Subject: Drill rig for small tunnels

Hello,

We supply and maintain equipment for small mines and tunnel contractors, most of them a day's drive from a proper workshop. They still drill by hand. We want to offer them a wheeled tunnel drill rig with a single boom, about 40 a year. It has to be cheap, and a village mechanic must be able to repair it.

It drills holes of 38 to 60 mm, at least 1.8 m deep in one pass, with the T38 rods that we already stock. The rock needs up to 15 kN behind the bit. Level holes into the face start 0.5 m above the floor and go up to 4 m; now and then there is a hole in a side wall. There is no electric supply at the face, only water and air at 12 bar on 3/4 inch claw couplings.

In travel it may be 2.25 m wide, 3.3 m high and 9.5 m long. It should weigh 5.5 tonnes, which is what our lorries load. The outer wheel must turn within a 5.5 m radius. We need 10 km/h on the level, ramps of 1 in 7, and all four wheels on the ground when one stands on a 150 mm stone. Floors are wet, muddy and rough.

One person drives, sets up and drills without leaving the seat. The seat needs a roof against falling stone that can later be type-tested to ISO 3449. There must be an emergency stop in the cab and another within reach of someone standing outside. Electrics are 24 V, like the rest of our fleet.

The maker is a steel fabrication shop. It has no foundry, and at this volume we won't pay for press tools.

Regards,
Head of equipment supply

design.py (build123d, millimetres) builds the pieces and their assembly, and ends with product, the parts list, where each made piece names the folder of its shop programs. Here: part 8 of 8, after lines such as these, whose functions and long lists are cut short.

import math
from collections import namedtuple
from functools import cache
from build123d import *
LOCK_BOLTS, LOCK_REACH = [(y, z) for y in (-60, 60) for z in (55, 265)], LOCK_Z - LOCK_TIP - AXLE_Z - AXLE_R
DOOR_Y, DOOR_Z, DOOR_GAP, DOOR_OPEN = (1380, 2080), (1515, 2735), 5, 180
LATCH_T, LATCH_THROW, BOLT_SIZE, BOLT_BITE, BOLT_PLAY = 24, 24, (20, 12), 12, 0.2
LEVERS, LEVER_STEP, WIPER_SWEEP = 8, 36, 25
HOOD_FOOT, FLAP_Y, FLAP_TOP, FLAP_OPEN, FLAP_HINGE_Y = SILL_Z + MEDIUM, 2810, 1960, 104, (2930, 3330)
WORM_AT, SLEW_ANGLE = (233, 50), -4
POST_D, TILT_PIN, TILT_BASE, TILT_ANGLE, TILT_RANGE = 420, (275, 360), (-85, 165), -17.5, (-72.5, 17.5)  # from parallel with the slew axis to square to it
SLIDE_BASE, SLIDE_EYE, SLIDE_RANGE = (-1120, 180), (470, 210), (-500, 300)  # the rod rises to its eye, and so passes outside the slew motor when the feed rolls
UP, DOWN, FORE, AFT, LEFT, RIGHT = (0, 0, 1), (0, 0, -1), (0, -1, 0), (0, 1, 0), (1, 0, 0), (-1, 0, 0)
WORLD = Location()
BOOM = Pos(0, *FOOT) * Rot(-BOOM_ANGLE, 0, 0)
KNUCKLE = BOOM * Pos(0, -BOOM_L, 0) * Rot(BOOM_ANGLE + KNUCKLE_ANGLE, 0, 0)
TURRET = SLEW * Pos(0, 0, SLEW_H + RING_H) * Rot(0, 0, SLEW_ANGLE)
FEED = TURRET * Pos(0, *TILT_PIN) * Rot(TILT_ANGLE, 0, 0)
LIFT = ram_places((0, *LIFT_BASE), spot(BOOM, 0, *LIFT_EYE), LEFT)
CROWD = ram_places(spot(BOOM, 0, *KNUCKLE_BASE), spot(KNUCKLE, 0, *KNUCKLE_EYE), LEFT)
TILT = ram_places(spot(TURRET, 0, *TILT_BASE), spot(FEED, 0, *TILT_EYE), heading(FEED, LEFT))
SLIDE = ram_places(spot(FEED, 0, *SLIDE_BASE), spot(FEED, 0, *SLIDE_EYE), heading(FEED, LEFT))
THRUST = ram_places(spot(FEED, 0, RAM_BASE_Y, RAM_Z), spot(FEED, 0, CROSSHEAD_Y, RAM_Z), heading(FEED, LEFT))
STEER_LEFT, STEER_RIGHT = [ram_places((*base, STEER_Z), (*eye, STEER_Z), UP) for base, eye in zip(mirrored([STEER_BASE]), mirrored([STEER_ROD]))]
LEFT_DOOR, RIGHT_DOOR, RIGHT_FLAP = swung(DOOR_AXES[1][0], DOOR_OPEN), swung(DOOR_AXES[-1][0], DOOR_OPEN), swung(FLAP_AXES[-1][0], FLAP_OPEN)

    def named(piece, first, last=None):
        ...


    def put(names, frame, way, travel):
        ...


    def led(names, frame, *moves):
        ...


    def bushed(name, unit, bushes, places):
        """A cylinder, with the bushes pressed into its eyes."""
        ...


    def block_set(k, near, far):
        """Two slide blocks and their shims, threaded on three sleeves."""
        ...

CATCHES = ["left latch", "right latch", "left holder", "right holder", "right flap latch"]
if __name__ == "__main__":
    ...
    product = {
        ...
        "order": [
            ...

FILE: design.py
            {"group": "fuel tank", "steps": [
                {"put": ["Tank shell-2"]},
                put(["Tank end-1"], WORLD, RIGHT, 30),
                put(named("Tank rib", 3, 4), WORLD, LEFT, 430),
                put(["Tank inner end-2"], WORLD, LEFT, 30),
                put(["Tank front-1"], WORLD, FORE, 30),
                put(["Tank lid-2"], WORLD, UP, 30),
                put([*named("Tank pad", 3, 4), "Tank ear-2"], WORLD, LEFT, 30),
                put(["Fuel stub-1"], WORLD, LEFT, 50),
                put(["Fuel stub-2"], WORLD, UP, 50),
                put(["Drain plug-2"], WORLD, LEFT, 100),
                put(["Filler neck-2"], WORLD, FORE, 30),
                put(named("Step", 3, 4), WORLD, RIGHT, 150),
                *[led([tread], WORLD, (0, 0, 30), (-150, 0, 0)) for tread in named("Step tread", 3, 4)],
                put(["Mudguard-2"], WORLD, AFT, 30),
                put(["Grab loop-2"], WORLD, UP, 110),
                put(["Grab loop-4"], WORLD, UP, 120),
                put(named("Guard rib", 4, 6), WORLD, (0, 0.6, -0.8), 900),
                put(["Clean-out-2"], WORLD, DOWN, 30),
                put(["Level gauge-1"], WORLD, RIGHT, 160),
            ]},
            put(["@fuel tank"], WORLD, RIGHT, 150),
            put(named("Bolt M12x20", 5, 8), WORLD, LEFT, 600),
            put(named("Bolt M12x20", 9, 12), WORLD, RIGHT, 600),
            led(["Bolt M16x30-1"], WORLD, (-40, 0, 0), (0, 2210, 0)),
            led(["Bolt M16x30-2"], WORLD, (-120, 0, 0), (0, 0, 340)),
            led(["Bolt M16x30-3"], WORLD, (-40, 0, 0), (0, 2010, 0)),
            led(["Bolt M16x30-4"], WORLD, (-120, 0, 0), (0, 0, 340)),
            led(["Bolt M16x30-5"], WORLD, (40, 0, 0), (0, 2210, 0)),
            led(["Bolt M16x30-6"], WORLD, (120, 0, 0), (0, 0, 340)),
            led(["Bolt M16x30-7"], WORLD, (40, 0, 0), (0, 2010, 0)),
            led(["Bolt M16x30-8"], WORLD, (120, 0, 0), (0, 0, 340)),
            put(["Lock barrel-1", "Lock plunger-1"], WORLD, LEFT, 620),
            put(["Lock barrel-2", "Lock plunger-2"], WORLD, RIGHT, 620),
            *[led([bolt], WORLD, (-120 if k < 4 else 120, 0, 0), (0, 0, 720)) for k, bolt in enumerate(named("Bolt M16x30", 9, 16))],
            put(["Inlet coupling-1"], WORLD, LEFT, 620),
            put(["Inlet coupling-2"], WORLD, RIGHT, 620),
            led(["Union nut-1"], WORLD, (-35, 0, 0), (0, 0, -480)),
            led(["Union nut-2"], WORLD, (35, 0, 0), (0, 0, -480)),

            led(["Hose end-1"], WORLD, (-25, 0, 0), (0, 0, -480)),
            led(["Hose end-2"], WORLD, (25, 0, 0), (0, 0, -480)),
            put(["Stop box-1", "Stop button-1"], WORLD, UP, 90),
            put(named("Bolt M8x16", 1, 2), WORLD, DOWN, 970),
            put(["Stop box-3", "Stop button-3"], WORLD, UP, 90),
            put(named("Bolt M8x16", 19, 20), WORLD, DOWN, 970),
            bushed("left steering", ["Steering barrel-1", "Steering rod-1"], named("Eye bush", 1, 2), STEER_LEFT),
            put(["@left steering cylinder"], WORLD, FORE, 770),
            bushed("right steering", ["Steering barrel-2", "Steering rod-2"], named("Eye bush", 3, 4), STEER_RIGHT),
            put(["@right steering cylinder"], WORLD, FORE, 780),
            {"group": "eye pin 1", "steps": [{"put": ["Eye pin-1"]}, put(["Small flag-1"], WORLD, UP, 30)]},
            put(["@eye pin 1"], WORLD, UP, 650),
            put(["Bolt M8x20-1"], WORLD, UP, 560),
            {"group": "eye pin 2", "steps": [{"put": ["Eye pin-2"]}, put(["Small flag-2"], WORLD, UP, 30)]},
            put(["@eye pin 2"], WORLD, UP, 650),
            put(["Bolt M8x20-2"], WORLD, UP, 560),
            {"group": "front frame", "steps": [
                {"put": ["Front bulkhead-1"]},
                put(named("Front side", 1, 2), WORLD, FORE, 900),
                put(named("Axle pad", 1, 2), WORLD, DOWN, 310),
                put(named("Front gusset", 1, 2), WORLD, UP, 400),
                put(["Front plate-1"], WORLD, FORE, 50),
                put(["Deck beam-1"], WORLD, UP, 160),
                put(named("Bulkhead brace", 1, 2), WORLD, UP, 670),
                put(["Deck-1"], WORLD, UP, 30),
                put(named("Hinge tongue", 1, 2), WORLD, AFT, 580),
                put(["Hinge hub-1"], WORLD, DOWN, 640),
                put(["Hinge hub-2"], WORLD, DOWN, 90),
                put(named("Steering ears", 1, 2), WORLD, AFT, 580),
                put(["Tongue rib-1"], WORLD, LEFT, 470),
                put(["Tower front-1"], WORLD, UP, 30),
                put(["Tower rib-1"], WORLD, AFT, 1280),
                put(named("Tower web", 1, 2), WORLD, UP, 300),
                put(named("Tower side", 1, 2), WORLD, AFT, 1280),
                put(["Tower top-1"], WORLD, UP, 30),
                put(["Tower back-1"], WORLD, AFT, 920),
                put(["Slew bulkhead-1"], WORLD, RIGHT, 120),
                put(named("Lift base lug", 1, 2), WORLD, UP, 620),
                put(named("Foot lug", 1, 2), WORLD, FORE, 250),
                put(["Pivot hub-1"], WORLD, LEFT, 560),
                put(["Pivot bush-1"], WORLD, UP, 730),
                led(["Pivot bush-2"], WORLD, (0, 0, 55), (500, 0, 0)),
                put(["Pivot bush-3"], WORLD, LEFT, 420),
                put(["Pivot bush-4"], WORLD, RIGHT, 420),
                put(named("Bolt M16x20", 1, 2), WORLD, FORE, 100),
                put(["Grease nipple-1"], WORLD, (0.0, -0.7071, -0.7071), 170),
                put(["Front trim-1"], WORLD, FORE, 280),
                put(["Back trim-1"], WORLD, AFT, 760),
                put(named("Hose union", 19, 20), WORLD, FORE, 560),
                put(named("Union nut", 29, 30), WORLD, AFT, 1030),
                put(named("Hose end", 29, 30), WORLD, AFT, 1030),
            ]},
            put(["@front frame"], WORLD, FORE, 240),
            {"group": "eye pin 3", "steps": [{"put": ["Eye pin-3"]}, put(["Small flag-3"], WORLD, UP, 30)]},
            put(["@eye pin 3"], WORLD, UP, 920),
            put(["Bolt M8x20-3"], WORLD, UP, 830),
            {"group": "eye pin 4", "steps": [{"put": ["Eye pin-4"]}, put(["Small flag-4"], WORLD, UP, 30)]},
            put(["@eye pin 4"], WORLD, UP, 920),
            put(["Bolt M8x20-4"], WORLD, UP, 830),
            {"group": "short pin 1", "steps": [{"put": ["Short pin-1"]}, put(["Main flag-1"], WORLD, UP, 30)]},
            put(["@short pin 1"], WORLD, UP, 760),
            put(["Bolt M8x20-5"], WORLD, UP, 670),
            put(["Grease nipple-2"], WORLD, UP, 650),
            {"group": "short pin 2", "steps": [{"put": ["Short pin-2"]}, put(["Main flag-2"], WORLD, UP, 30)]},
            led(["@short pin 2"], WORLD, (0, 0, 130), (0, -130, 0), (1100, 0, 0)),
            led(["Bolt M8x20-6"], WORLD, (0, 0, 50), (0, -150, 0), (1100, 0, 0)),
            led(["Grease nipple-3"], WORLD, (0, 0, 40), (0, -100, 0), (1100, 0, 0)),
            {"group": "locking pin", "steps": [{"put": ["Eye pin-9"]}, put(["Small flag-12"], WORLD, UP, 30)]},
            put(["@locking pin"], WORLD, UP, 760),
            put(["Bolt M8x20-38"], WORLD, UP, 670),
            {"group": "ballast", "steps": [
                {"put": ["Ballast front-1"]},
                put(named("Ballast end", 1, 2), WORLD, AFT, 350),
                put(["Ballast back-1"], WORLD, AFT, 30),
                put(named("Battery shelf", 1, 2), WORLD, UP, 120),
                put(["Ballast top-1"], WORLD, UP, 30),
                put(named("Lashing eye", 1, 2), WORLD, UP, 30),
                put(named("Lamp post", 1, 2), WORLD, UP, 490),
                put(named("Tail lamp", 1, 2), WORLD, AFT, 60),
                put(named("Bolt M8x16", 3, 6), WORLD, FORE, 370),
                put(named("Battery liner", 1, 2), WORLD, UP, 470),
                put(named("Battery", 1, 2), WORLD, UP, 590),
                put(named("Battery cover", 1, 2), WORLD, UP, 490),
                put(named("Bolt M10x16", 1, 4), WORLD, UP, 510),
            ]},
            put(["@ballast"], WORLD, AFT, 30),
            led(["Bolt M20x40-1"], WORLD, (0, -55, 0), (0, 0, -450)),
            led(["Bolt M20x40-2"], WORLD, (0, -55, 0), (0, 0, 920)),
            led(["Bolt M20x40-3"], WORLD, (0, -55, 0), (0, 0, 920)),
            led(["Bolt M20x40-4"], WORLD, (0, -55, 0), (0, 0, -450)),
            led(["Bolt M20x40-5"], WORLD, (0, -170, 0), (0, 0, -690)),
            led(["Bolt M20x40-6"], WORLD, (0, -170, 0), (0, 0, -690)),
            {"group": "front hanger", "steps": [
                {"put": ["Axle hanger-1"]},
                put(["Trunnion bush-1"], WORLD, AFT, 40),
                put(["Grease nipple-4"], WORLD, LEFT, 30),
            ]},
            {"group": "back hanger", "steps": [
                {"put": ["Axle hanger-2"]},
                put(["Trunnion bush-2"], WORLD, FORE, 40),
                put(["Grease nipple-5"], WORLD, LEFT, 30),
            ]},
            {"group": "rear axle", "steps": [
                {"put": ["Rear axle-1", *named("Wheel hub", 1, 2), *named("Brake caliper", 1, 2), "Pinion-1"]},
                put(["@front hanger"], WORLD, FORE, 110),
                put(["@back hanger"], WORLD, AFT, 50),
            ]},
            put(["@rear axle"], WORLD, DOWN, 510),
            led(["Bolt M16x45-1"], WORLD, (0, 55, 0), (0, 0, 970)),
            led(["Bolt M16x45-2"], WORLD, (0, 55, 0), (0, 0, 890)),
            led(["Bolt M16x45-3"], WORLD, (0, 55, 0), (0, 0, 970)),
            led(["Bolt M16x45-4"], WORLD, (0, 55, 0), (0, 0, 890)),
            led(["Bolt M16x45-5"], WORLD, (0, -55, 0), (0, 0, 970)),
            led(["Bolt M16x45-6"], WORLD, (0, -55, 0), (0, 0, 890)),
            led(["Bolt M16x45-7"], WORLD, (0, -55, 0), (0, 0, 970)),
            led(["Bolt M16x45-8"], WORLD, (0, -55, 0), (0, 0, 890)),
            put(named("Engine mount", 1, 8), WORLD, UP, 790),
            put(["Radiator-1"], WORLD, UP, 800),
            led(["Gearbox-1", "Engine-1", "Output shaft-1"], WORLD, (0, -55, 0), (0, 0, 1600)),
            *[led([cap], WORLD, (0, 0, 75), (12 * (-1) ** k, 0, 0), (0, 0, 1050)) for k, cap in enumerate(named("Engine mount cap", 1, 6))],
            put(named("Engine mount cap", 7, 8), WORLD, DOWN, 700),
            put(named("Bolt M16x90", 7, 8), WORLD, DOWN, 700),
            put(named("Cab mount", 5, 6), WORLD, UP, 400),
            *[put([f"{piece}-{k}"], WORLD, way, 800) for piece in ("Cab mount cap", "Bolt M16x65") for k, way in ((5, LEFT), (6, RIGHT))],
            put(named("Bolt M16x90", 1, 6), WORLD, UP, 1140),
            put(["Pump-1"], WORLD, UP, 720),
            led(["Bolt M12x35-1"], WORLD, (0, -40, 0), (0, 0, 660)),
            led(["Bolt M12x35-2"], WORLD, (0, -40, 0), (0, 0, 660)),
            put(["Return filter-1"], WORLD, UP, 720),
            put(["Isolator-1"], WORLD, UP, 720),
            put(named("Bolt M8x20", 7, 10), WORLD, DOWN, 860),
            put(["Rear cardan-1"], WORLD, DOWN, 290),
            put([*named("Middle cardan", 1, 2), *named("Cardan cross", 1, 3), "Slip tube-1", "Slip shaft-1", "Front cardan-1", "Slip yoke-1", "Carrier bearing-1", "Carrier insert-1"], WORLD, FORE, 1770),
            *[led([bolt], WORLD, (0, -60, 0), (0, 0, -260)) for bolt in named("Bolt M12x30", 1, 2)],
            led(["Bolt M10x20-1"], WORLD, (0, -25, 0), (60, 0, 0), (0, 0, 1310)),
            led(["Bolt M10x20-2"], WORLD, (0, -25, 0), (-60, 0, 0), (0, 0, 1310)),
            led(["Bolt M10x20-3"], WORLD, (0, -25, 0), (0, 0, -230)),
            led(["Bolt M10x20-4"], WORLD, (0, -25, 0), (0, 0, -230)),
            led(["Bolt M10x20-5"], WORLD, (0, 25, 0), (60, 0, 0), (0, 0, -280)),
            led(["Bolt M10x20-6"], WORLD, (0, 25, 0), (-60, 0, 0), (0, 0, -280)),
            led(["Bolt M10x20-7"], WORLD, (0, 25, 0), (-990, 0, 0)),
            led(["Bolt M10x20-8"], WORLD, (0, 25, 0), (990, 0, 0)),
            led(["Bolt M10x20-9"], WORLD, (0, -25, 0), (-990, 0, 0)),
            led(["Bolt M10x20-10"], WORLD, (0, -25, 0), (990, 0, 0)),
            led(["Bolt M10x20-11"], WORLD, (0, -25, 0), (990, 0, 0)),
            led(["Bolt M10x20-12"], WORLD, (0, -25, 0), (-990, 0, 0)),
            put(["Front axle-1", *named("Wheel hub", 3, 4), *named("Brake caliper", 3, 4), "Pinion-2"], WORLD, DOWN, 480),
            put(named("Axle clamp", 1, 2), WORLD, DOWN, 160),
            put(named("Bolt M20x220", 1, 8), WORLD, DOWN, 350),
            led(["Bolt M10x20-13"], WORLD, (0, 25, 0), (990, 0, 0)),
            led(["Bolt M10x20-14"], WORLD, (0, 25, 0), (-990, 0, 0)),
            led(["Bolt M10x20-15"], WORLD, (0, 25, 0), (-990, 0, 0)),
            led(["Bolt M10x20-16"], WORLD, (0, 25, 0), (990, 0, 0)),
            put(["Rim-1", "Tyre-1"], WORLD, LEFT, 410),
            put(named("Bolt M20x35", 1, 8), WORLD, LEFT, 240),
            put(["Rim-2", "Tyre-2"], WORLD, RIGHT, 410),
            put(named("Bolt M20x35", 9, 16), WORLD, RIGHT, 240),
            put(["Rim-3", "Tyre-3"], WORLD, LEFT, 420),
            put(named("Bolt M20x35", 17, 24), WORLD, LEFT, 240),
            put(["Rim-4", "Tyre-4"], WORLD, RIGHT, 420),
            put(named("Bolt M20x35", 25, 32), WORLD, RIGHT, 240),
            {"group": "left flap", "steps": [
                {"put": ["Flap-1"]},
                put(named("Flap stiffener", 1, 2), WORLD, RIGHT, 30),
                put(named("Flap rib", 1, 2), WORLD, RIGHT, 30),
                put(["Strut lug-1"], WORLD, RIGHT, 30),
                put(["Flap hinge-1", "Hinge leaf-1"], WORLD, LEFT, 30),
                put(["Flap hinge-2", "Hinge leaf-2"], WORLD, LEFT, 50),
            ]},
            {"group": "right flap", "steps": [
                {"put": ["Flap-2"]},
                put(named("Flap stiffener", 3, 4), RIGHT_FLAP, LEFT, 30),
                put(named("Flap rib", 3, 4), RIGHT_FLAP, LEFT, 30),
                put(["Strut lug-2"], RIGHT_FLAP, LEFT, 30),
                put(["Flap latch-2", "Flap bolt-2"], RIGHT_FLAP, LEFT, 30),
                put(["Flap hinge-3", "Hinge leaf-3"], RIGHT_FLAP, RIGHT, 30),
                put(["Flap hinge-4", "Hinge leaf-4"], RIGHT_FLAP, RIGHT, 70),
            ]},
            {"group": "bonnet", "steps": [
                {"put": ["Bonnet arch-1"]},
                put(["Bonnet foot-1"], WORLD, AFT, 30),
                put(["Bonnet foot-2"], WORLD, DOWN, 30),
                put(named("Bonnet arch", 2, 3), WORLD, UP, 850),
                put(["Bonnet panel-1"], WORLD, LEFT, 30),
                put(["Bonnet panel-2"], WORLD, RIGHT, 30),
                put(["Bonnet top-1"], WORLD, UP, 90),
                put(["Bonnet tail-1"], WORLD, AFT, 500),
                put(["Bonnet side-1"], WORLD, LEFT, 30),
                put(["Radiator baffle-1"], WORLD, RIGHT, 1000),
                put(["Bonnet side-2"], WORLD, RIGHT, 30),
                led(["Vent grille-1"], WORLD, (-80, 0, 0), (0, -1260, 0)),
                led(["Vent grille-2"], WORLD, (80, 0, 0), (0, -1260, 0)),
                put(["Vent tab-1"], WORLD, LEFT, 30),
                put(["Vent tab-2"], WORLD, RIGHT, 30),
                put(["Strut boss-1"], WORLD, LEFT, 60),
                put(["Strut boss-2"], WORLD, RIGHT, 60),
                put(["Air cleaner-1"], WORLD, UP, 30),
                put(named("Bolt M8x16", 7, 8), WORLD, DOWN, 880),
                put(["@left flap"], WORLD, LEFT, 60),
                led(["Flap latch-1", "Flap bolt-1"], WORLD, (0, 30, 0), (-120, 0, 0), (0, 0, -300)),
                put(["Strut tube-1", "Strut rod-1"], WORLD, RIGHT, 950),
                led(["Strut screw-1"], WORLD, (0, -30, 0), (-120, 0, 0), (0, 0, -800)),
                led(["Strut screw-2"], WORLD, (0, -30, 0), (-120, 0, 0), (0, 0, -800)),
                put(["@right flap"], WORLD, RIGHT, 30),
                put(["Strut tube-2", "Strut rod-2"], WORLD, RIGHT, 810),
                put(["Strut screw-3"], WORLD, FORE, 1000),
                led(["Strut screw-4"], WORLD, (0, -30, 0), (120, 0, 0), (0, 0, -800)),
            ]},
            put(["@bonnet"], WORLD, UP, 900),
            led(["Bolt M10x20-17"], WORLD, (0, 0, -25), (60, 0, 0), (0, 0, 1140)),
            put(named("Bolt M10x20", 18, 19), WORLD, DOWN, 1210),
            led(["Bolt M10x20-20"], WORLD, (0, 0, -25), (-60, 0, 0), (0, 0, 1140)),
            put(named("Bolt M10x20", 21, 22), WORLD, DOWN, 1210),
            put(named("Cab mount", 1, 4), WORLD, UP, 920),
            {"group": "cab", "steps": [
                {"put": ["Front floor-1"]},
                put(["Rear floor-1"], WORLD, AFT, 30),
                put(named("Floor rib", 1, 4), WORLD, DOWN, 60),
                put(named("Pillar", 1, 6), WORLD, UP, 1350),
                put(named("Stand end", 1, 2), WORLD, UP, 1350),
                put(named("Stand ledge", 1, 2), WORLD, UP, 1200),
                put(["Dashboard-1"], WORLD, UP, 1350),
                put(["Door stop-1"], WORLD, LEFT, 30),
                put(["Door stop-2"], WORLD, RIGHT, 30),
                put(["Cab side-1"], WORLD, LEFT, 30),
                put(["Cab side-2"], WORLD, RIGHT, 30),
                put(["Side frame-1"], WORLD, LEFT, 30),
                put(["Side frame-2"], WORLD, RIGHT, 30),
                put(["Side sweep-1"], WORLD, LEFT, 30),
                put(["Side sweep-2"], WORLD, RIGHT, 30),
                put(["Cab back-1"], WORLD, AFT, 30),
                put(["Back frame-1"], WORLD, AFT, 30),
                put(["Cowl-1"], WORLD, FORE, 370),
                put(["Cowl brow-1"], WORLD, FORE, 70),
                put(["Cowl bead-1"], WORLD, FORE, 360),
                put(["Left cowl cheek-1"], WORLD, FORE, 350),
                put(["Right cowl cheek-1"], WORLD, FORE, 350),
                put(named("Screen post", 1, 2), WORLD, UP, 870),
                put(["Front roof-1"], WORLD, UP, 30),
                put(["Rear roof-1"], WORLD, AFT, 720),
                put(named("Roof rail", 1, 2), WORLD, UP, 30),
                put(named("Roof bow", 1, 4), WORLD, UP, 70),
                put(named("Roof horn", 1, 2), WORLD, UP, 70),
                put(named("Cap post", 1, 6), WORLD, UP, 30),
                led(["Screen header-1"], WORLD, (0, 0, -20), (0, -400, 0)),
                put(named("Lamp hood", 1, 2), WORLD, UP, 130),
                put(named("Mirror arm", 1, 2), WORLD, DOWN, 1480),
                put(["Handrail-1"], WORLD, LEFT, 40),
                put(["Handrail-2"], WORLD, RIGHT, 40),
                put(["Mirror stay-1"], WORLD, LEFT, 120),
                put(["Mirror stay-2"], WORLD, RIGHT, 120),
                {"group": "left door", "steps": [
                    {"put": ["Door frame-1"]},
                    put(["Door skin-1"], LEFT_DOOR, LEFT, 30),
                    put(["Door hinge-1", "Hinge leaf-5"], LEFT_DOOR, LEFT, 40),
                    put(["Door hinge-2", "Hinge leaf-6"], LEFT_DOOR, LEFT, 40),
                ]},
                put(["@left door"], WORLD, LEFT, 130),
                {"group": "right door", "steps": [
                    {"put": ["Door frame-2"]},
                    put(["Door skin-2"], RIGHT_DOOR, RIGHT, 30),
                    put(["Door hinge-3", "Hinge leaf-7"], RIGHT_DOOR, RIGHT, 40),
                    put(["Door hinge-4", "Hinge leaf-8"], RIGHT_DOOR, RIGHT, 40),
                ]},
                put(["@right door"], WORLD, RIGHT, 130),
                {"put": ["Screen bead-1", *named("Quarter bead", 1, 2), "Rear bead-1"], "in_place": "poured"},
                led(["Windscreen-1"], WORLD, (0, -12, 0), (0, 0, -30), (0, -20, 0), (0, 0, -220), (0, -400, 0)),
                led(["Quarter glass-1"], WORLD, (-120, 0, 0), (0, -560, 0), (0, 0, -100), (300, 0, 0)),
                led(["Quarter glass-2"], WORLD, (120, 0, 0), (0, -560, 0), (0, 0, -100), (-300, 0, 0)),
                put(["Floor trim-1", "Return trim-1"], WORLD, DOWN, 150),
                led(["Fuse box-1"], WORLD, (0, 500, 0), (-860, 0, 0)),
                led(["Bolt M8x16-9"], WORLD, (0, -25, 0), (0, 0, 210), (0, 500, 0), (-1000, 0, 0)),
                led(["Bolt M8x16-10"], WORLD, (0, -25, 0), (0, 0, 210), (0, 500, 0), (-1000, 0, 0)),
                led(["Wiper motor-1", "Wiper spindle-1"], WORLD, (0, 23, 0), (0, 0, 110), (0, 500, 0), (-1000, 0, 0)),
                put(named("Bolt M8x16", 11, 12), WORLD, FORE, 50),
                led(["Seat-1"], WORLD, (0, 0, 120), (0, -370, 0), (-1000, 0, 0)),
                put(named("Bolt M8x20", 11, 14), WORLD, DOWN, 160),
                led(["Gauge panel-1"], WORLD, (0, 345, 0), (960, 0, 0)),
                led(["Stop box-2", "Stop button-2"], WORLD, (0, 320, 0), (650, 0, 0)),
                led(["Bolt M8x16-13"], WORLD, (0, 0, -25), (0, 450, 0), (880, 0, 0)),
                led(["Bolt M8x16-14"], WORLD, (0, 0, -25), (0, 250, 0), (0, 0, -480)),
                led(["Bolt M8x16-15"], WORLD, (0, 0, -25), (0, 450, 0), (650, 0, 0)),
                led(["Bolt M8x16-16"], WORLD, (0, 0, -25), (0, 450, 0), (550, 0, 0)),
                led(["Brake pedal-1"], WORLD, (0, 0, 120), (0, 120, 0), (-960, 0, 0)),
                led(["Throttle pedal-1"], WORLD, (0, 0, 120), (0, 120, 0), (-640, 0, 0)),
                led(["Flush valve-1"], WORLD, (0, 0, 560), (0, -200, 0), (400, 0, 0)),
                put(named("Bolt M8x20", 15, 16), WORLD, DOWN, 160),
                led(["Parking lever-1"], WORLD, (0, 0, 320), (0, -200, 0), (-500, 0, 0)),
                put(named("Bolt M8x20", 39, 40), WORLD, DOWN, 160),
                led(["Steering column-1"], WORLD, (0, 0, 420), (0, 230, 0), (-1000, 0, 0)),
                put(named("Bolt M8x20", 17, 20), WORLD, DOWN, 160),
                put(named("Bolt M8x20", 21, 22), WORLD, DOWN, 160),
                led(["Valve bank-1"], WORLD, (0, 0, 120), (450, 0, 0)),
                *[led([bolt], WORLD, (0, 0, 140), (550, 0, 0)) for bolt in named("Bolt M10x20", 23, 26)],
                led(["Valve lever-1"], WORLD, (0, 0, 20), (600, 0, 0)),
                led(["Valve lever-2"], WORLD, (0, 0, 20), (600, 0, 0)),
                led(["Valve lever-3"], WORLD, (0, 0, 20), (600, 0, 0)),
                led(["Valve lever-4"], WORLD, (0, 0, 20), (600, 0, 0)),
                led(["Valve lever-5"], WORLD, (0, 0, 20), (600, 0, 0)),
                led(["Valve lever-6"], WORLD, (0, 0, 20), (600, 0, 0)),
                led(["Valve lever-7"], WORLD, (0, 0, 20), (600, 0, 0)),
                led(["Valve lever-8"], WORLD, (0, 0, 20), (600, 0, 0)),
                led(["Lever knob-1"], WORLD, (0, -3.89, 20), (600, 0, 0)),
                led(["Lever knob-2"], WORLD, (0, -3.89, 20), (600, 0, 0)),
                led(["Lever knob-3"], WORLD, (0, -3.89, 20), (600, 0, 0)),
                led(["Lever knob-4"], WORLD, (0, -3.89, 20), (600, 0, 0)),
                led(["Lever knob-5"], WORLD, (0, -3.89, 20), (600, 0, 0)),
                led(["Lever knob-6"], WORLD, (0, -3.89, 20), (600, 0, 0)),
                led(["Lever knob-7"], WORLD, (0, -3.89, 20), (600, 0, 0)),
                led(["Lever knob-8"], WORLD, (0, -3.89, 20), (600, 0, 0)),
                put(["Work lamp-1", "Lamp lens-1"], WORLD, FORE, 170),
                put(["Work lamp-2", "Lamp lens-2"], WORLD, FORE, 170),
                put(named("Bolt M8x16", 17, 18), WORLD, DOWN, 1500),
                put(named("Lamp grommet", 1, 2), WORLD, UP, 150),
                put(named("Pedal grommet", 1, 3), WORLD, DOWN, 150),
                put(["Loom grommet-1", "Hose grommet-1"], WORLD, DOWN, 150),
                put(["Roof cap-1"], WORLD, UP, 150),
                put(named("Cap washer", 1, 6), WORLD, UP, 30),
                put([*named("Bolt M12x20", 1, 4), *named("Lifting eye", 1, 2)], WORLD, UP, 50),
                put(["Wiper arm-1"], WORLD, FORE, 90),
                put(["Rear glass-1"], WORLD, AFT, 40),
                put(["Door seal-1"], WORLD, LEFT, 130),
                put(["Door seal-2"], WORLD, RIGHT, 130),
                put(named("Mirror", 1, 2), WORLD, DOWN, 1340),
            ]},
            put(["@cab"], WORLD, UP, 970),
            *[led([f"{piece}-{k}"], WORLD, *moves) for piece in ("Cab mount cap", "Bolt M16x65")
              for k, moves in enumerate([moves for way in (1, -1) for moves in ([(0, 0, 200), (way * 700, 0, 0)], [(0, 0, 700), (0, -400, 0), (way * 700, 0, 0)])], 1)],
            # The stand is closed once the hoses are on.
            led(["Stand cover-2"], WORLD, (0, 0, 560), (750, 0, 0)),
            led(["Stand cover-1"], WORLD, (0, 0, 270), (550, 0, 0)),
            *[led([bolt], WORLD, (0, -20 if k < 4 else 20, 0), (0, 0, 300), (700, 0, 0)) for k, bolt in enumerate(named("Bolt M6x10", 1, 8))],
            led(["Door handle-1", "Handle grip-1"], WORLD, (-30, 0, 0), (0, 200, 0), (700, 0, 0)),
            put(["Door latch-1", "Latch bolt-1"], WORLD, LEFT, 600),
            put(named("Bolt M8x45", 1, 2), WORLD, LEFT, 600),
            put(["Latch link-1"], WORLD, LEFT, 600),
            {"put": ["Door bead-1"], "in_place": "poured"},
            put(["Door glass-1"], WORLD, LEFT, 600),
            put(["Door lining-1"], WORLD, LEFT, 350),
            put(["Door holder-1", "Holder bolt-1"], WORLD, LEFT, 600),
            *[led([bolt], WORLD, (-80, 0, 0), (0, 0, 700), (0, -450, 0), (500, 0, 0)) for bolt in named("Bolt M8x12", 1, 2)],
            led(["Door handle-2", "Handle grip-2"], WORLD, (30, 0, 0), (0, 200, 0), (-700, 0, 0)),
            put(["Door latch-2", "Latch bolt-2"], WORLD, RIGHT, 600),
            put(named("Bolt M8x45", 3, 4), WORLD, RIGHT, 600),
            put(["Latch link-2"], WORLD, RIGHT, 600),
            {"put": ["Door bead-2"], "in_place": "poured"},
            put(["Door glass-2"], WORLD, RIGHT, 600),
            put(["Door lining-2"], WORLD, RIGHT, 570),
            put(["Door holder-2", "Holder bolt-2"], WORLD, RIGHT, 600),
            *[led([bolt], WORLD, (80, 0, 0), (0, 0, 700), (0, -450, 0), (-500, 0, 0)) for bolt in named("Bolt M8x12", 3, 4)],
            {"group": "boom", "steps": [
                {"put": ["Boom flange-1"]},
                put(["Boom side-1"], BOOM, LEFT, 30),
                put(["Boom side-2"], BOOM, RIGHT, 30),
                put(named("Boom diaphragm", 1, 5), BOOM, UP, 210),
                put(["Boom flange-2"], BOOM, UP, 30),
                put(named("Boom doubler", 1, 2), BOOM, LEFT, 30),
                put(named("Boom doubler", 3, 4), BOOM, RIGHT, 30),
                put(named("Lift lug", 1, 2), BOOM, DOWN, 180),
                put(named("Boom top lug", 1, 2), BOOM, UP, 150),
                put(["Boom bulkhead-1"], BOOM, LEFT, 30),
                put(["Hose guide-1"], BOOM, LEFT, 490),
                put(["Hose eye-1"], BOOM, RIGHT, 30),
                put(named("Hose union", 1, 12), BOOM, FORE, 540),
                *[led([nut], BOOM, (0, 40, 0), (0, 0, 200 if k < 6 else -300)) for k, nut in enumerate(named("Union nut", 3, 14))],
                *[led([end], BOOM, (0, 25, 0), (0, 0, 200 if k < 6 else -300)) for k, end in enumerate(named("Hose end", 3, 14))],
            ]},
            put(["@boom"], BOOM, FORE, 180),
            {"group": "main pin 1", "steps": [{"put": ["Main pin-1"]}, put(["Main flag-3"], BOOM, RIGHT, 30)]},
            put(["@main pin 1"], BOOM, RIGHT, 1370),
            put(["Bolt M8x20-23"], BOOM, RIGHT, 1130),
            bushed("lift", ["Lift barrel-1", "Lift rod-1"], named("Large eye bush", 1, 2), LIFT),
            put(["@lift cylinder"], WORLD, FORE, 1600),
            {"group": "short pin 3", "steps": [{"put": ["Short pin-3"]}, put(["Main flag-4"], BOOM, RIGHT, 30)]},
            put(["@short pin 3"], BOOM, RIGHT, 1300),
            put(["Bolt M8x20-24"], BOOM, RIGHT, 1210),
            put(["Grease nipple-6"], BOOM, RIGHT, 1190),
            {"group": "short pin 4", "steps": [{"put": ["Short pin-4"]}, put(["Main flag-5"], BOOM, RIGHT, 30)]},
            led(["@short pin 4"], BOOM, (-200, 0, 0), (0, -1860, 0)),
            put(["Bolt M8x20-25"], BOOM, RIGHT, 1210),
            put(["Grease nipple-7"], BOOM, RIGHT, 1190),
            {"group": "knuckle", "steps": [
                {"put": ["Knuckle flange-1"]},
                put(named("Knuckle cheek", 1, 2), KNUCKLE, DOWN, 340),
                put(["Pivot hub-2"], KNUCKLE, LEFT, 310),
                put(["Knuckle nose-1"], KNUCKLE, FORE, 140),
                put(["Knuckle web-1"], KNUCKLE, DOWN, 340),
                put(named("Knuckle boss", 1, 2), KNUCKLE, AFT, 110),
                put(["Pivot bush-5"], KNUCKLE, LEFT, 170),
                put(["Pivot bush-6"], KNUCKLE, RIGHT, 170),
                put(["Grease nipple-8"], KNUCKLE, AFT, 420),
                put(["Slew housing-1", "Slew motor-1", "Slew worm-1", "Slew ring-1"], KNUCKLE, UP, 30),
                put(named("Screw M16x45", 1, 12), KNUCKLE, DOWN, 380),
            ]},
            put(["@knuckle"], KNUCKLE, UP, 210),
            {"group": "main pin 2", "steps": [{"put": ["Main pin-2"]}, put(["Main flag-6"], KNUCKLE, RIGHT, 30)]},
            put(["@main pin 2"], KNUCKLE, RIGHT, 1370),
            put(["Bolt M8x20-26"], KNUCKLE, RIGHT, 1130),
            bushed("knuckle", ["Knuckle barrel-1", "Knuckle rod-1"], named("Large eye bush", 3, 4), CROWD),
            put(["@knuckle cylinder"], KNUCKLE, AFT, 1900),
            {"group": "short pin 5", "steps": [{"put": ["Short pin-5"]}, put(["Main flag-7"], KNUCKLE, RIGHT, 30)]},
            put(["@short pin 5"], KNUCKLE, RIGHT, 1300),
            put(["Bolt M8x20-27"], KNUCKLE, RIGHT, 1210),
            put(["Grease nipple-9"], KNUCKLE, RIGHT, 1190),
            {"group": "knuckle pin 1", "steps": [{"put": ["Knuckle pin-1"]}, put(["Main flag-8"], KNUCKLE, RIGHT, 30)]},
            put(["@knuckle pin 1"], KNUCKLE, RIGHT, 1330),
            put(["Bolt M8x20-28"], KNUCKLE, RIGHT, 1170),
            put(["Grease nipple-10"], KNUCKLE, RIGHT, 1150),
            {"group": "post", "steps": [
                {"put": ["Post flange-1"]},
                put(named("Post cheek", 1, 2), TURRET, UP, 430),
                put(named("Post web", 1, 2), TURRET, UP, 430),
                put(["Post gusset-1"], TURRET, LEFT, 100),
                put(["Post gusset-2"], TURRET, RIGHT, 100),
                put(["Post gusset-3"], TURRET, LEFT, 100),
                put(["Post gusset-4"], TURRET, RIGHT, 100),
                put(named("Long boss", 1, 2), TURRET, FORE, 170),
            ]},
            put(["@post"], TURRET, UP, 30),
            put(named("Screw M16x45", 13, 28), TURRET, UP, 480),
            bushed("tilt", ["Tilt barrel-1", "Tilt rod-1"], named("Eye bush", 5, 6), TILT),
            put(["@tilt cylinder"], TURRET, FORE, 200),
            {"group": "long pin 1", "steps": [{"put": ["Long pin-1"]}, put(["Small flag-5"], TURRET, RIGHT, 30)]},
            put(["@long pin 1"], TURRET, RIGHT, 1370),
            put(["Bolt M8x20-29"], TURRET, RIGHT, 1130),
            {"group": "middle pin 1", "steps": [{"put": ["Middle pin-1"]}, put(["Small flag-6"], FEED, RIGHT, 30)]},
            bushed("slide", ["Slide barrel-1", "Slide rod-1"], named("Eye bush", 7, 8), SLIDE),
            {"group": "cradle", "steps": [
                {"put": ["Cradle floor-1"]},
                put(["Cradle side-1"], FEED, LEFT, 30),
                put(["Cradle side-2"], FEED, RIGHT, 30),
                put(named("Short boss", 1, 2), FEED, FORE, 470),
                put(["Pivot hub-3"], FEED, LEFT, 180),
                put(named("Tilt lug", 1, 2), FEED, DOWN, 170),
                put(["Cradle front-1"], FEED, FORE, 30),
                put(named("Saddle", 1, 2), FEED, UP, 30),
                put(["Saddle gusset-1"], FEED, LEFT, 130),
                put(["Saddle gusset-2"], FEED, RIGHT, 130),
                put(["Saddle gusset-3"], FEED, LEFT, 130),
                put(["Saddle gusset-4"], FEED, RIGHT, 130),
                put(["Pivot bush-7"], FEED, LEFT, 160),
                put(["Pivot bush-8"], FEED, RIGHT, 160),
                put(["Grease nipple-11"], FEED, DOWN, 50),
                led(["@slide cylinder"], FEED, (0, 0, -16), (0, 1300, 0)),
                put(["@middle pin 1"], FEED, RIGHT, 300),
                put(["Bolt M8x20-30"], FEED, RIGHT, 140),
            ]},
            put(["@cradle"], FEED, UP, 170),
            {"group": "main pin 3", "steps": [{"put": ["Main pin-3"]}, put(["Main flag-9"], FEED, RIGHT, 30)]},
            put(["@main pin 3"], FEED, RIGHT, 1390),
            put(["Bolt M8x20-31"], FEED, RIGHT, 1150),
            {"group": "eye pin 5", "steps": [{"put": ["Eye pin-5"]}, put(["Small flag-7"], FEED, RIGHT, 30)]},
            put(["@eye pin 5"], FEED, RIGHT, 1230),
            put(["Bolt M8x20-32"], FEED, RIGHT, 1150),
            {"group": "rear twin wheel", "steps": [{"put": ["Twin wheel-1"]}, put(["Wheel bush-1"], FEED, RIGHT, 60)]},
            {"group": "eye pin 6", "steps": [{"put": ["Eye pin-6"]}, put(["Small flag-8"], FEED, RIGHT, 30)]},
            {"group": "front twin wheel", "steps": [{"put": ["Twin wheel-2"]}, put(["Wheel bush-2"], FEED, RIGHT, 60)]},
            {"group": "eye pin 7", "steps": [{"put": ["Eye pin-7"]}, put(["Small flag-9"], FEED, RIGHT, 30)]},
            {"group": "crosshead", "steps": [
                {"put": ["Crosshead nut-1"]},
                put(["Crosshead cheek-1"], FEED, LEFT, 30),
                put(["Crosshead cheek-2"], FEED, RIGHT, 30),
                put(["@rear twin wheel"], FEED, UP, 90),
                put(["@eye pin 6"], FEED, RIGHT, 120),
                put(["Bolt M8x20-33"], FEED, RIGHT, 40),
                put(["@front twin wheel"], FEED, FORE, 90),
                put(["@eye pin 7"], FEED, RIGHT, 120),
                put(["Bolt M8x20-34"], FEED, RIGHT, 40),
                put(["Crosshead shoe-1"], FEED, LEFT, 30),
                put(["Crosshead shoe-2"], FEED, RIGHT, 30),
                put(named("Shoe screw", 1, 2), FEED, LEFT, 80),
                put(named("Shoe screw", 3, 4), FEED, RIGHT, 80),
            ]},
            {"group": "ram pin 1", "steps": [{"put": ["Ram pin-1"]}, put(["Main flag-10"], FEED, RIGHT, 30)]},
            {"group": "front end wheel", "steps": [{"put": ["End wheel-1"]}, put(["Wheel bush-3"], FEED, LEFT, 60)]},
            {"group": "rear end wheel", "steps": [{"put": ["End wheel-2"]}, put(["Wheel bush-4"], FEED, LEFT, 60)]},
            {"group": "wheel pin 1", "steps": [{"put": ["Wheel pin-1"]}, put(["Small flag-10"], FEED, RIGHT, 30)]},
            {"group": "carriage", "steps": [
                {"put": ["Carriage top-1"]},
                put(named("Carriage rib", 1, 2), FEED, DOWN, 120),
                put(named("Carriage wall", 1, 2), FEED, DOWN, 130),
                put(named("Carriage foot", 1, 2), FEED, DOWN, 30),
                put(named("Chain lug", 1, 2), FEED, DOWN, 140),
                put(["Hose arm-1"], FEED, LEFT, 100),
                put(named("End link", 1, 2), FEED, DOWN, 60),
                put(named("Chain pin", 1, 2), FEED, RIGHT, 250),
                put(named("Nut M8", 1, 2), FEED, LEFT, 600),
                put(named("Hose union", 13, 18), FEED, FORE, 280),
                put(named("Union nut", 15, 20), FEED, AFT, 350),
                put(named("Hose end", 15, 20), FEED, AFT, 280),
            ]},
            *[block_set(k, UP, DOWN) for k in range(1, 5)],
            {"group": "rod guide", "steps": [
                {"put": ["Rod guide-1"]},
                put(named("Guide foot", 1, 2), FEED, DOWN, 30),
                put(named("Guide gusset", 1, 2), FEED, AFT, 170),
            ]},
            {"group": "nose", "steps": [{"put": ["Nose plate-1"]}, put(named("Spike", 1, 2), FEED, FORE, 230)]},
            bushed("feed", ["Feed barrel-1", "Feed rod-1"], ["Large eye bush-5"], THRUST),
            {"group": "feed", "steps": [
                {"put": ["Front rail-1"]},
                put(["Rear rail-1"], FEED, AFT, 30),
                put(named("Anchor lug", 1, 4), FEED, DOWN, 60),
                put(["Cylinder rest-1"], FEED, DOWN, 60),
                put(named("Front web", 1, 2), FEED, DOWN, 210),
                put(named("Rear web", 1, 2), FEED, DOWN, 210),
                put(["Runner rib-1"], FEED, AFT, 520),
                put(["Runner rib-2"], FEED, AFT, 410),
                put(["Runner-1"], FEED, DOWN, 30),
                put(["Beam nose-1"], FEED, FORE, 30),
                put(["Beam tail-1"], FEED, AFT, 30),
                put(named("Feed stop", 1, 4), FEED, UP, 40),
                put(named("Slide lug", 1, 2), FEED, DOWN, 140),
                put(["Hose shelf-1"], FEED, LEFT, 60),
                put(["@crosshead"], FEED, FORE, 1100),
                put(["@feed cylinder"], FEED, AFT, 1960),
                put(named("Ram spacer", 1, 2), FEED, DOWN, 300),
                put(["@ram pin 1"], FEED, RIGHT, 270),
                put(["Bolt M8x20-35"], FEED, RIGHT, 70),
                put(["End link-3"], FEED, FORE, 300),
                led(["End link-4"], FEED, (0, -320, 0), (0, 0, 90)),
                put(named("Chain pin", 3, 4), FEED, LEFT, 560),
                put(named("Nut M8", 3, 4), FEED, RIGHT, 150),
                put(["@front end wheel"], FEED, DOWN, 280),
                put(["@rear end wheel"], FEED, DOWN, 360),
                put(named("Wheel spacer", 1, 2), FEED, DOWN, 250),
                put(["@wheel pin 1"], FEED, RIGHT, 270),
                put(["Bolt M8x20-36"], FEED, RIGHT, 70),
                put(named("Axle washer", 1, 2), FEED, AFT, 210),
                put(["Tension axle-1"], FEED, RIGHT, 270),
                put(named("Tension screw", 1, 2), FEED, AFT, 260),
                put(["Tension bridge-1"], FEED, AFT, 90),
                put(named("Tension nut", 1, 2), FEED, AFT, 70),
                put(named("Tension nut", 3, 4), FEED, AFT, 50),
                {"put": ["Feed chain-1"], "in_place": "threaded"},
                put(["@carriage"], FEED, UP, 30),
                put(["@slide blocks 1"], FEED, LEFT, 490),
                put(["@slide blocks 2"], FEED, RIGHT, 90),
                put(["@slide blocks 3"], FEED, LEFT, 490),
                put(["@slide blocks 4"], FEED, RIGHT, 90),
                put(["Keeper-1"], FEED, LEFT, 490),
                put(["Keeper-2"], FEED, RIGHT, 90),
                put(["Keeper-3"], FEED, LEFT, 490),
                put(["Keeper-4"], FEED, RIGHT, 90),
                put(named("Bolt M12x60", 1, 12), FEED, UP, 300),
                put(["Rock drill-1", "Drill collar-1", "Shank-1"], FEED, UP, 110),
                put(named("Screw M16x45", 29, 32), FEED, UP, 210),
                put(["@rod guide"], FEED, UP, 340),
                put(named("Bolt M12x25", 1, 4), FEED, UP, 370),
                put(["@nose"], FEED, FORE, 30),
                put(named("Screw M16x35", 1, 6), FEED, FORE, 250),
                put(named("Hose elbow", 1, 8), FEED, UP, 540),
                put(named("Union nut", 21, 28), FEED, DOWN, 200),
                put(named("Hose end", 21, 28), FEED, DOWN, 200),
            ]},
            put(["@feed"], FEED, UP, 130),
            *[block_set(k, DOWN, UP) for k in range(5, 9)],
            put(["@slide blocks 5"], FEED, LEFT, 930),
            put(["@slide blocks 6"], FEED, RIGHT, 1080),
            put(["@slide blocks 7"], FEED, LEFT, 890),
            put(["@slide blocks 8"], FEED, RIGHT, 1160),
            put(["Keeper-5"], FEED, LEFT, 930),
            put(["Keeper-6"], FEED, RIGHT, 1080),
            put(["Keeper-7"], FEED, LEFT, 890),
            put(["Keeper-8"], FEED, RIGHT, 1160),
            put(named("Bolt M12x60", 13, 18), FEED, DOWN, 3420),
            led(["Bolt M12x60-19"], FEED, (0, 0, -80), (850, 0, 0)),
            led(["Bolt M12x60-20"], FEED, (0, 0, -80), (850, 0, 0)),
            put(["Bolt M12x60-21"], FEED, DOWN, 3730),
            led(["Bolt M12x60-22"], FEED, (0, 0, -80), (-1120, 0, 0)),
            led(["Bolt M12x60-23"], FEED, (0, 0, -80), (-1110, 0, 0)),
            led(["Bolt M12x60-24"], FEED, (0, 0, -80), (-1110, 0, 0)),
            {"group": "eye pin 8", "steps": [{"put": ["Eye pin-8"]}, put(["Small flag-11"], FEED, RIGHT, 30)]},
            put(["@eye pin 8"], FEED, RIGHT, 1350),
            put(["Bolt M8x20-37"], FEED, RIGHT, 1260),
        ],
        "show": [
            {"move": dict.fromkeys(CATCHES, LATCH_THROW), "seconds": 0.1},
            {"move": {"left door": -DOOR_OPEN, "right door": -DOOR_OPEN, "right flap": -FLAP_OPEN, "wiper": WIPER_SWEEP}, "seconds": 0.6},
            {"move": {**dict.fromkeys(CATCHES, 0), "wiper": -WIPER_SWEEP, "drive shaft": 720}, "seconds": 0.6},
            {"move": {"steering": 12, "left axle lock": LOCK_REACH, "right axle lock": LOCK_REACH, "lift": -20, "knuckle": 38, "tilt": TILT_RANGE[0], "slew": -SLEW_ANGLE, "wiper": 0}, "seconds": 1.3},
            {"move": {"slide": SLIDE_RANGE[1], "feed": -1100}, "seconds": 0.7},
            {"move": {"feed": 850, "rotation": 2160}, "seconds": 1.5, "steady": True},
            {"move": {"feed": -600}, "seconds": 0.5},
            {"move": {"steering": 0, "slew": 110}, "seconds": 1.1},
        ],
    }
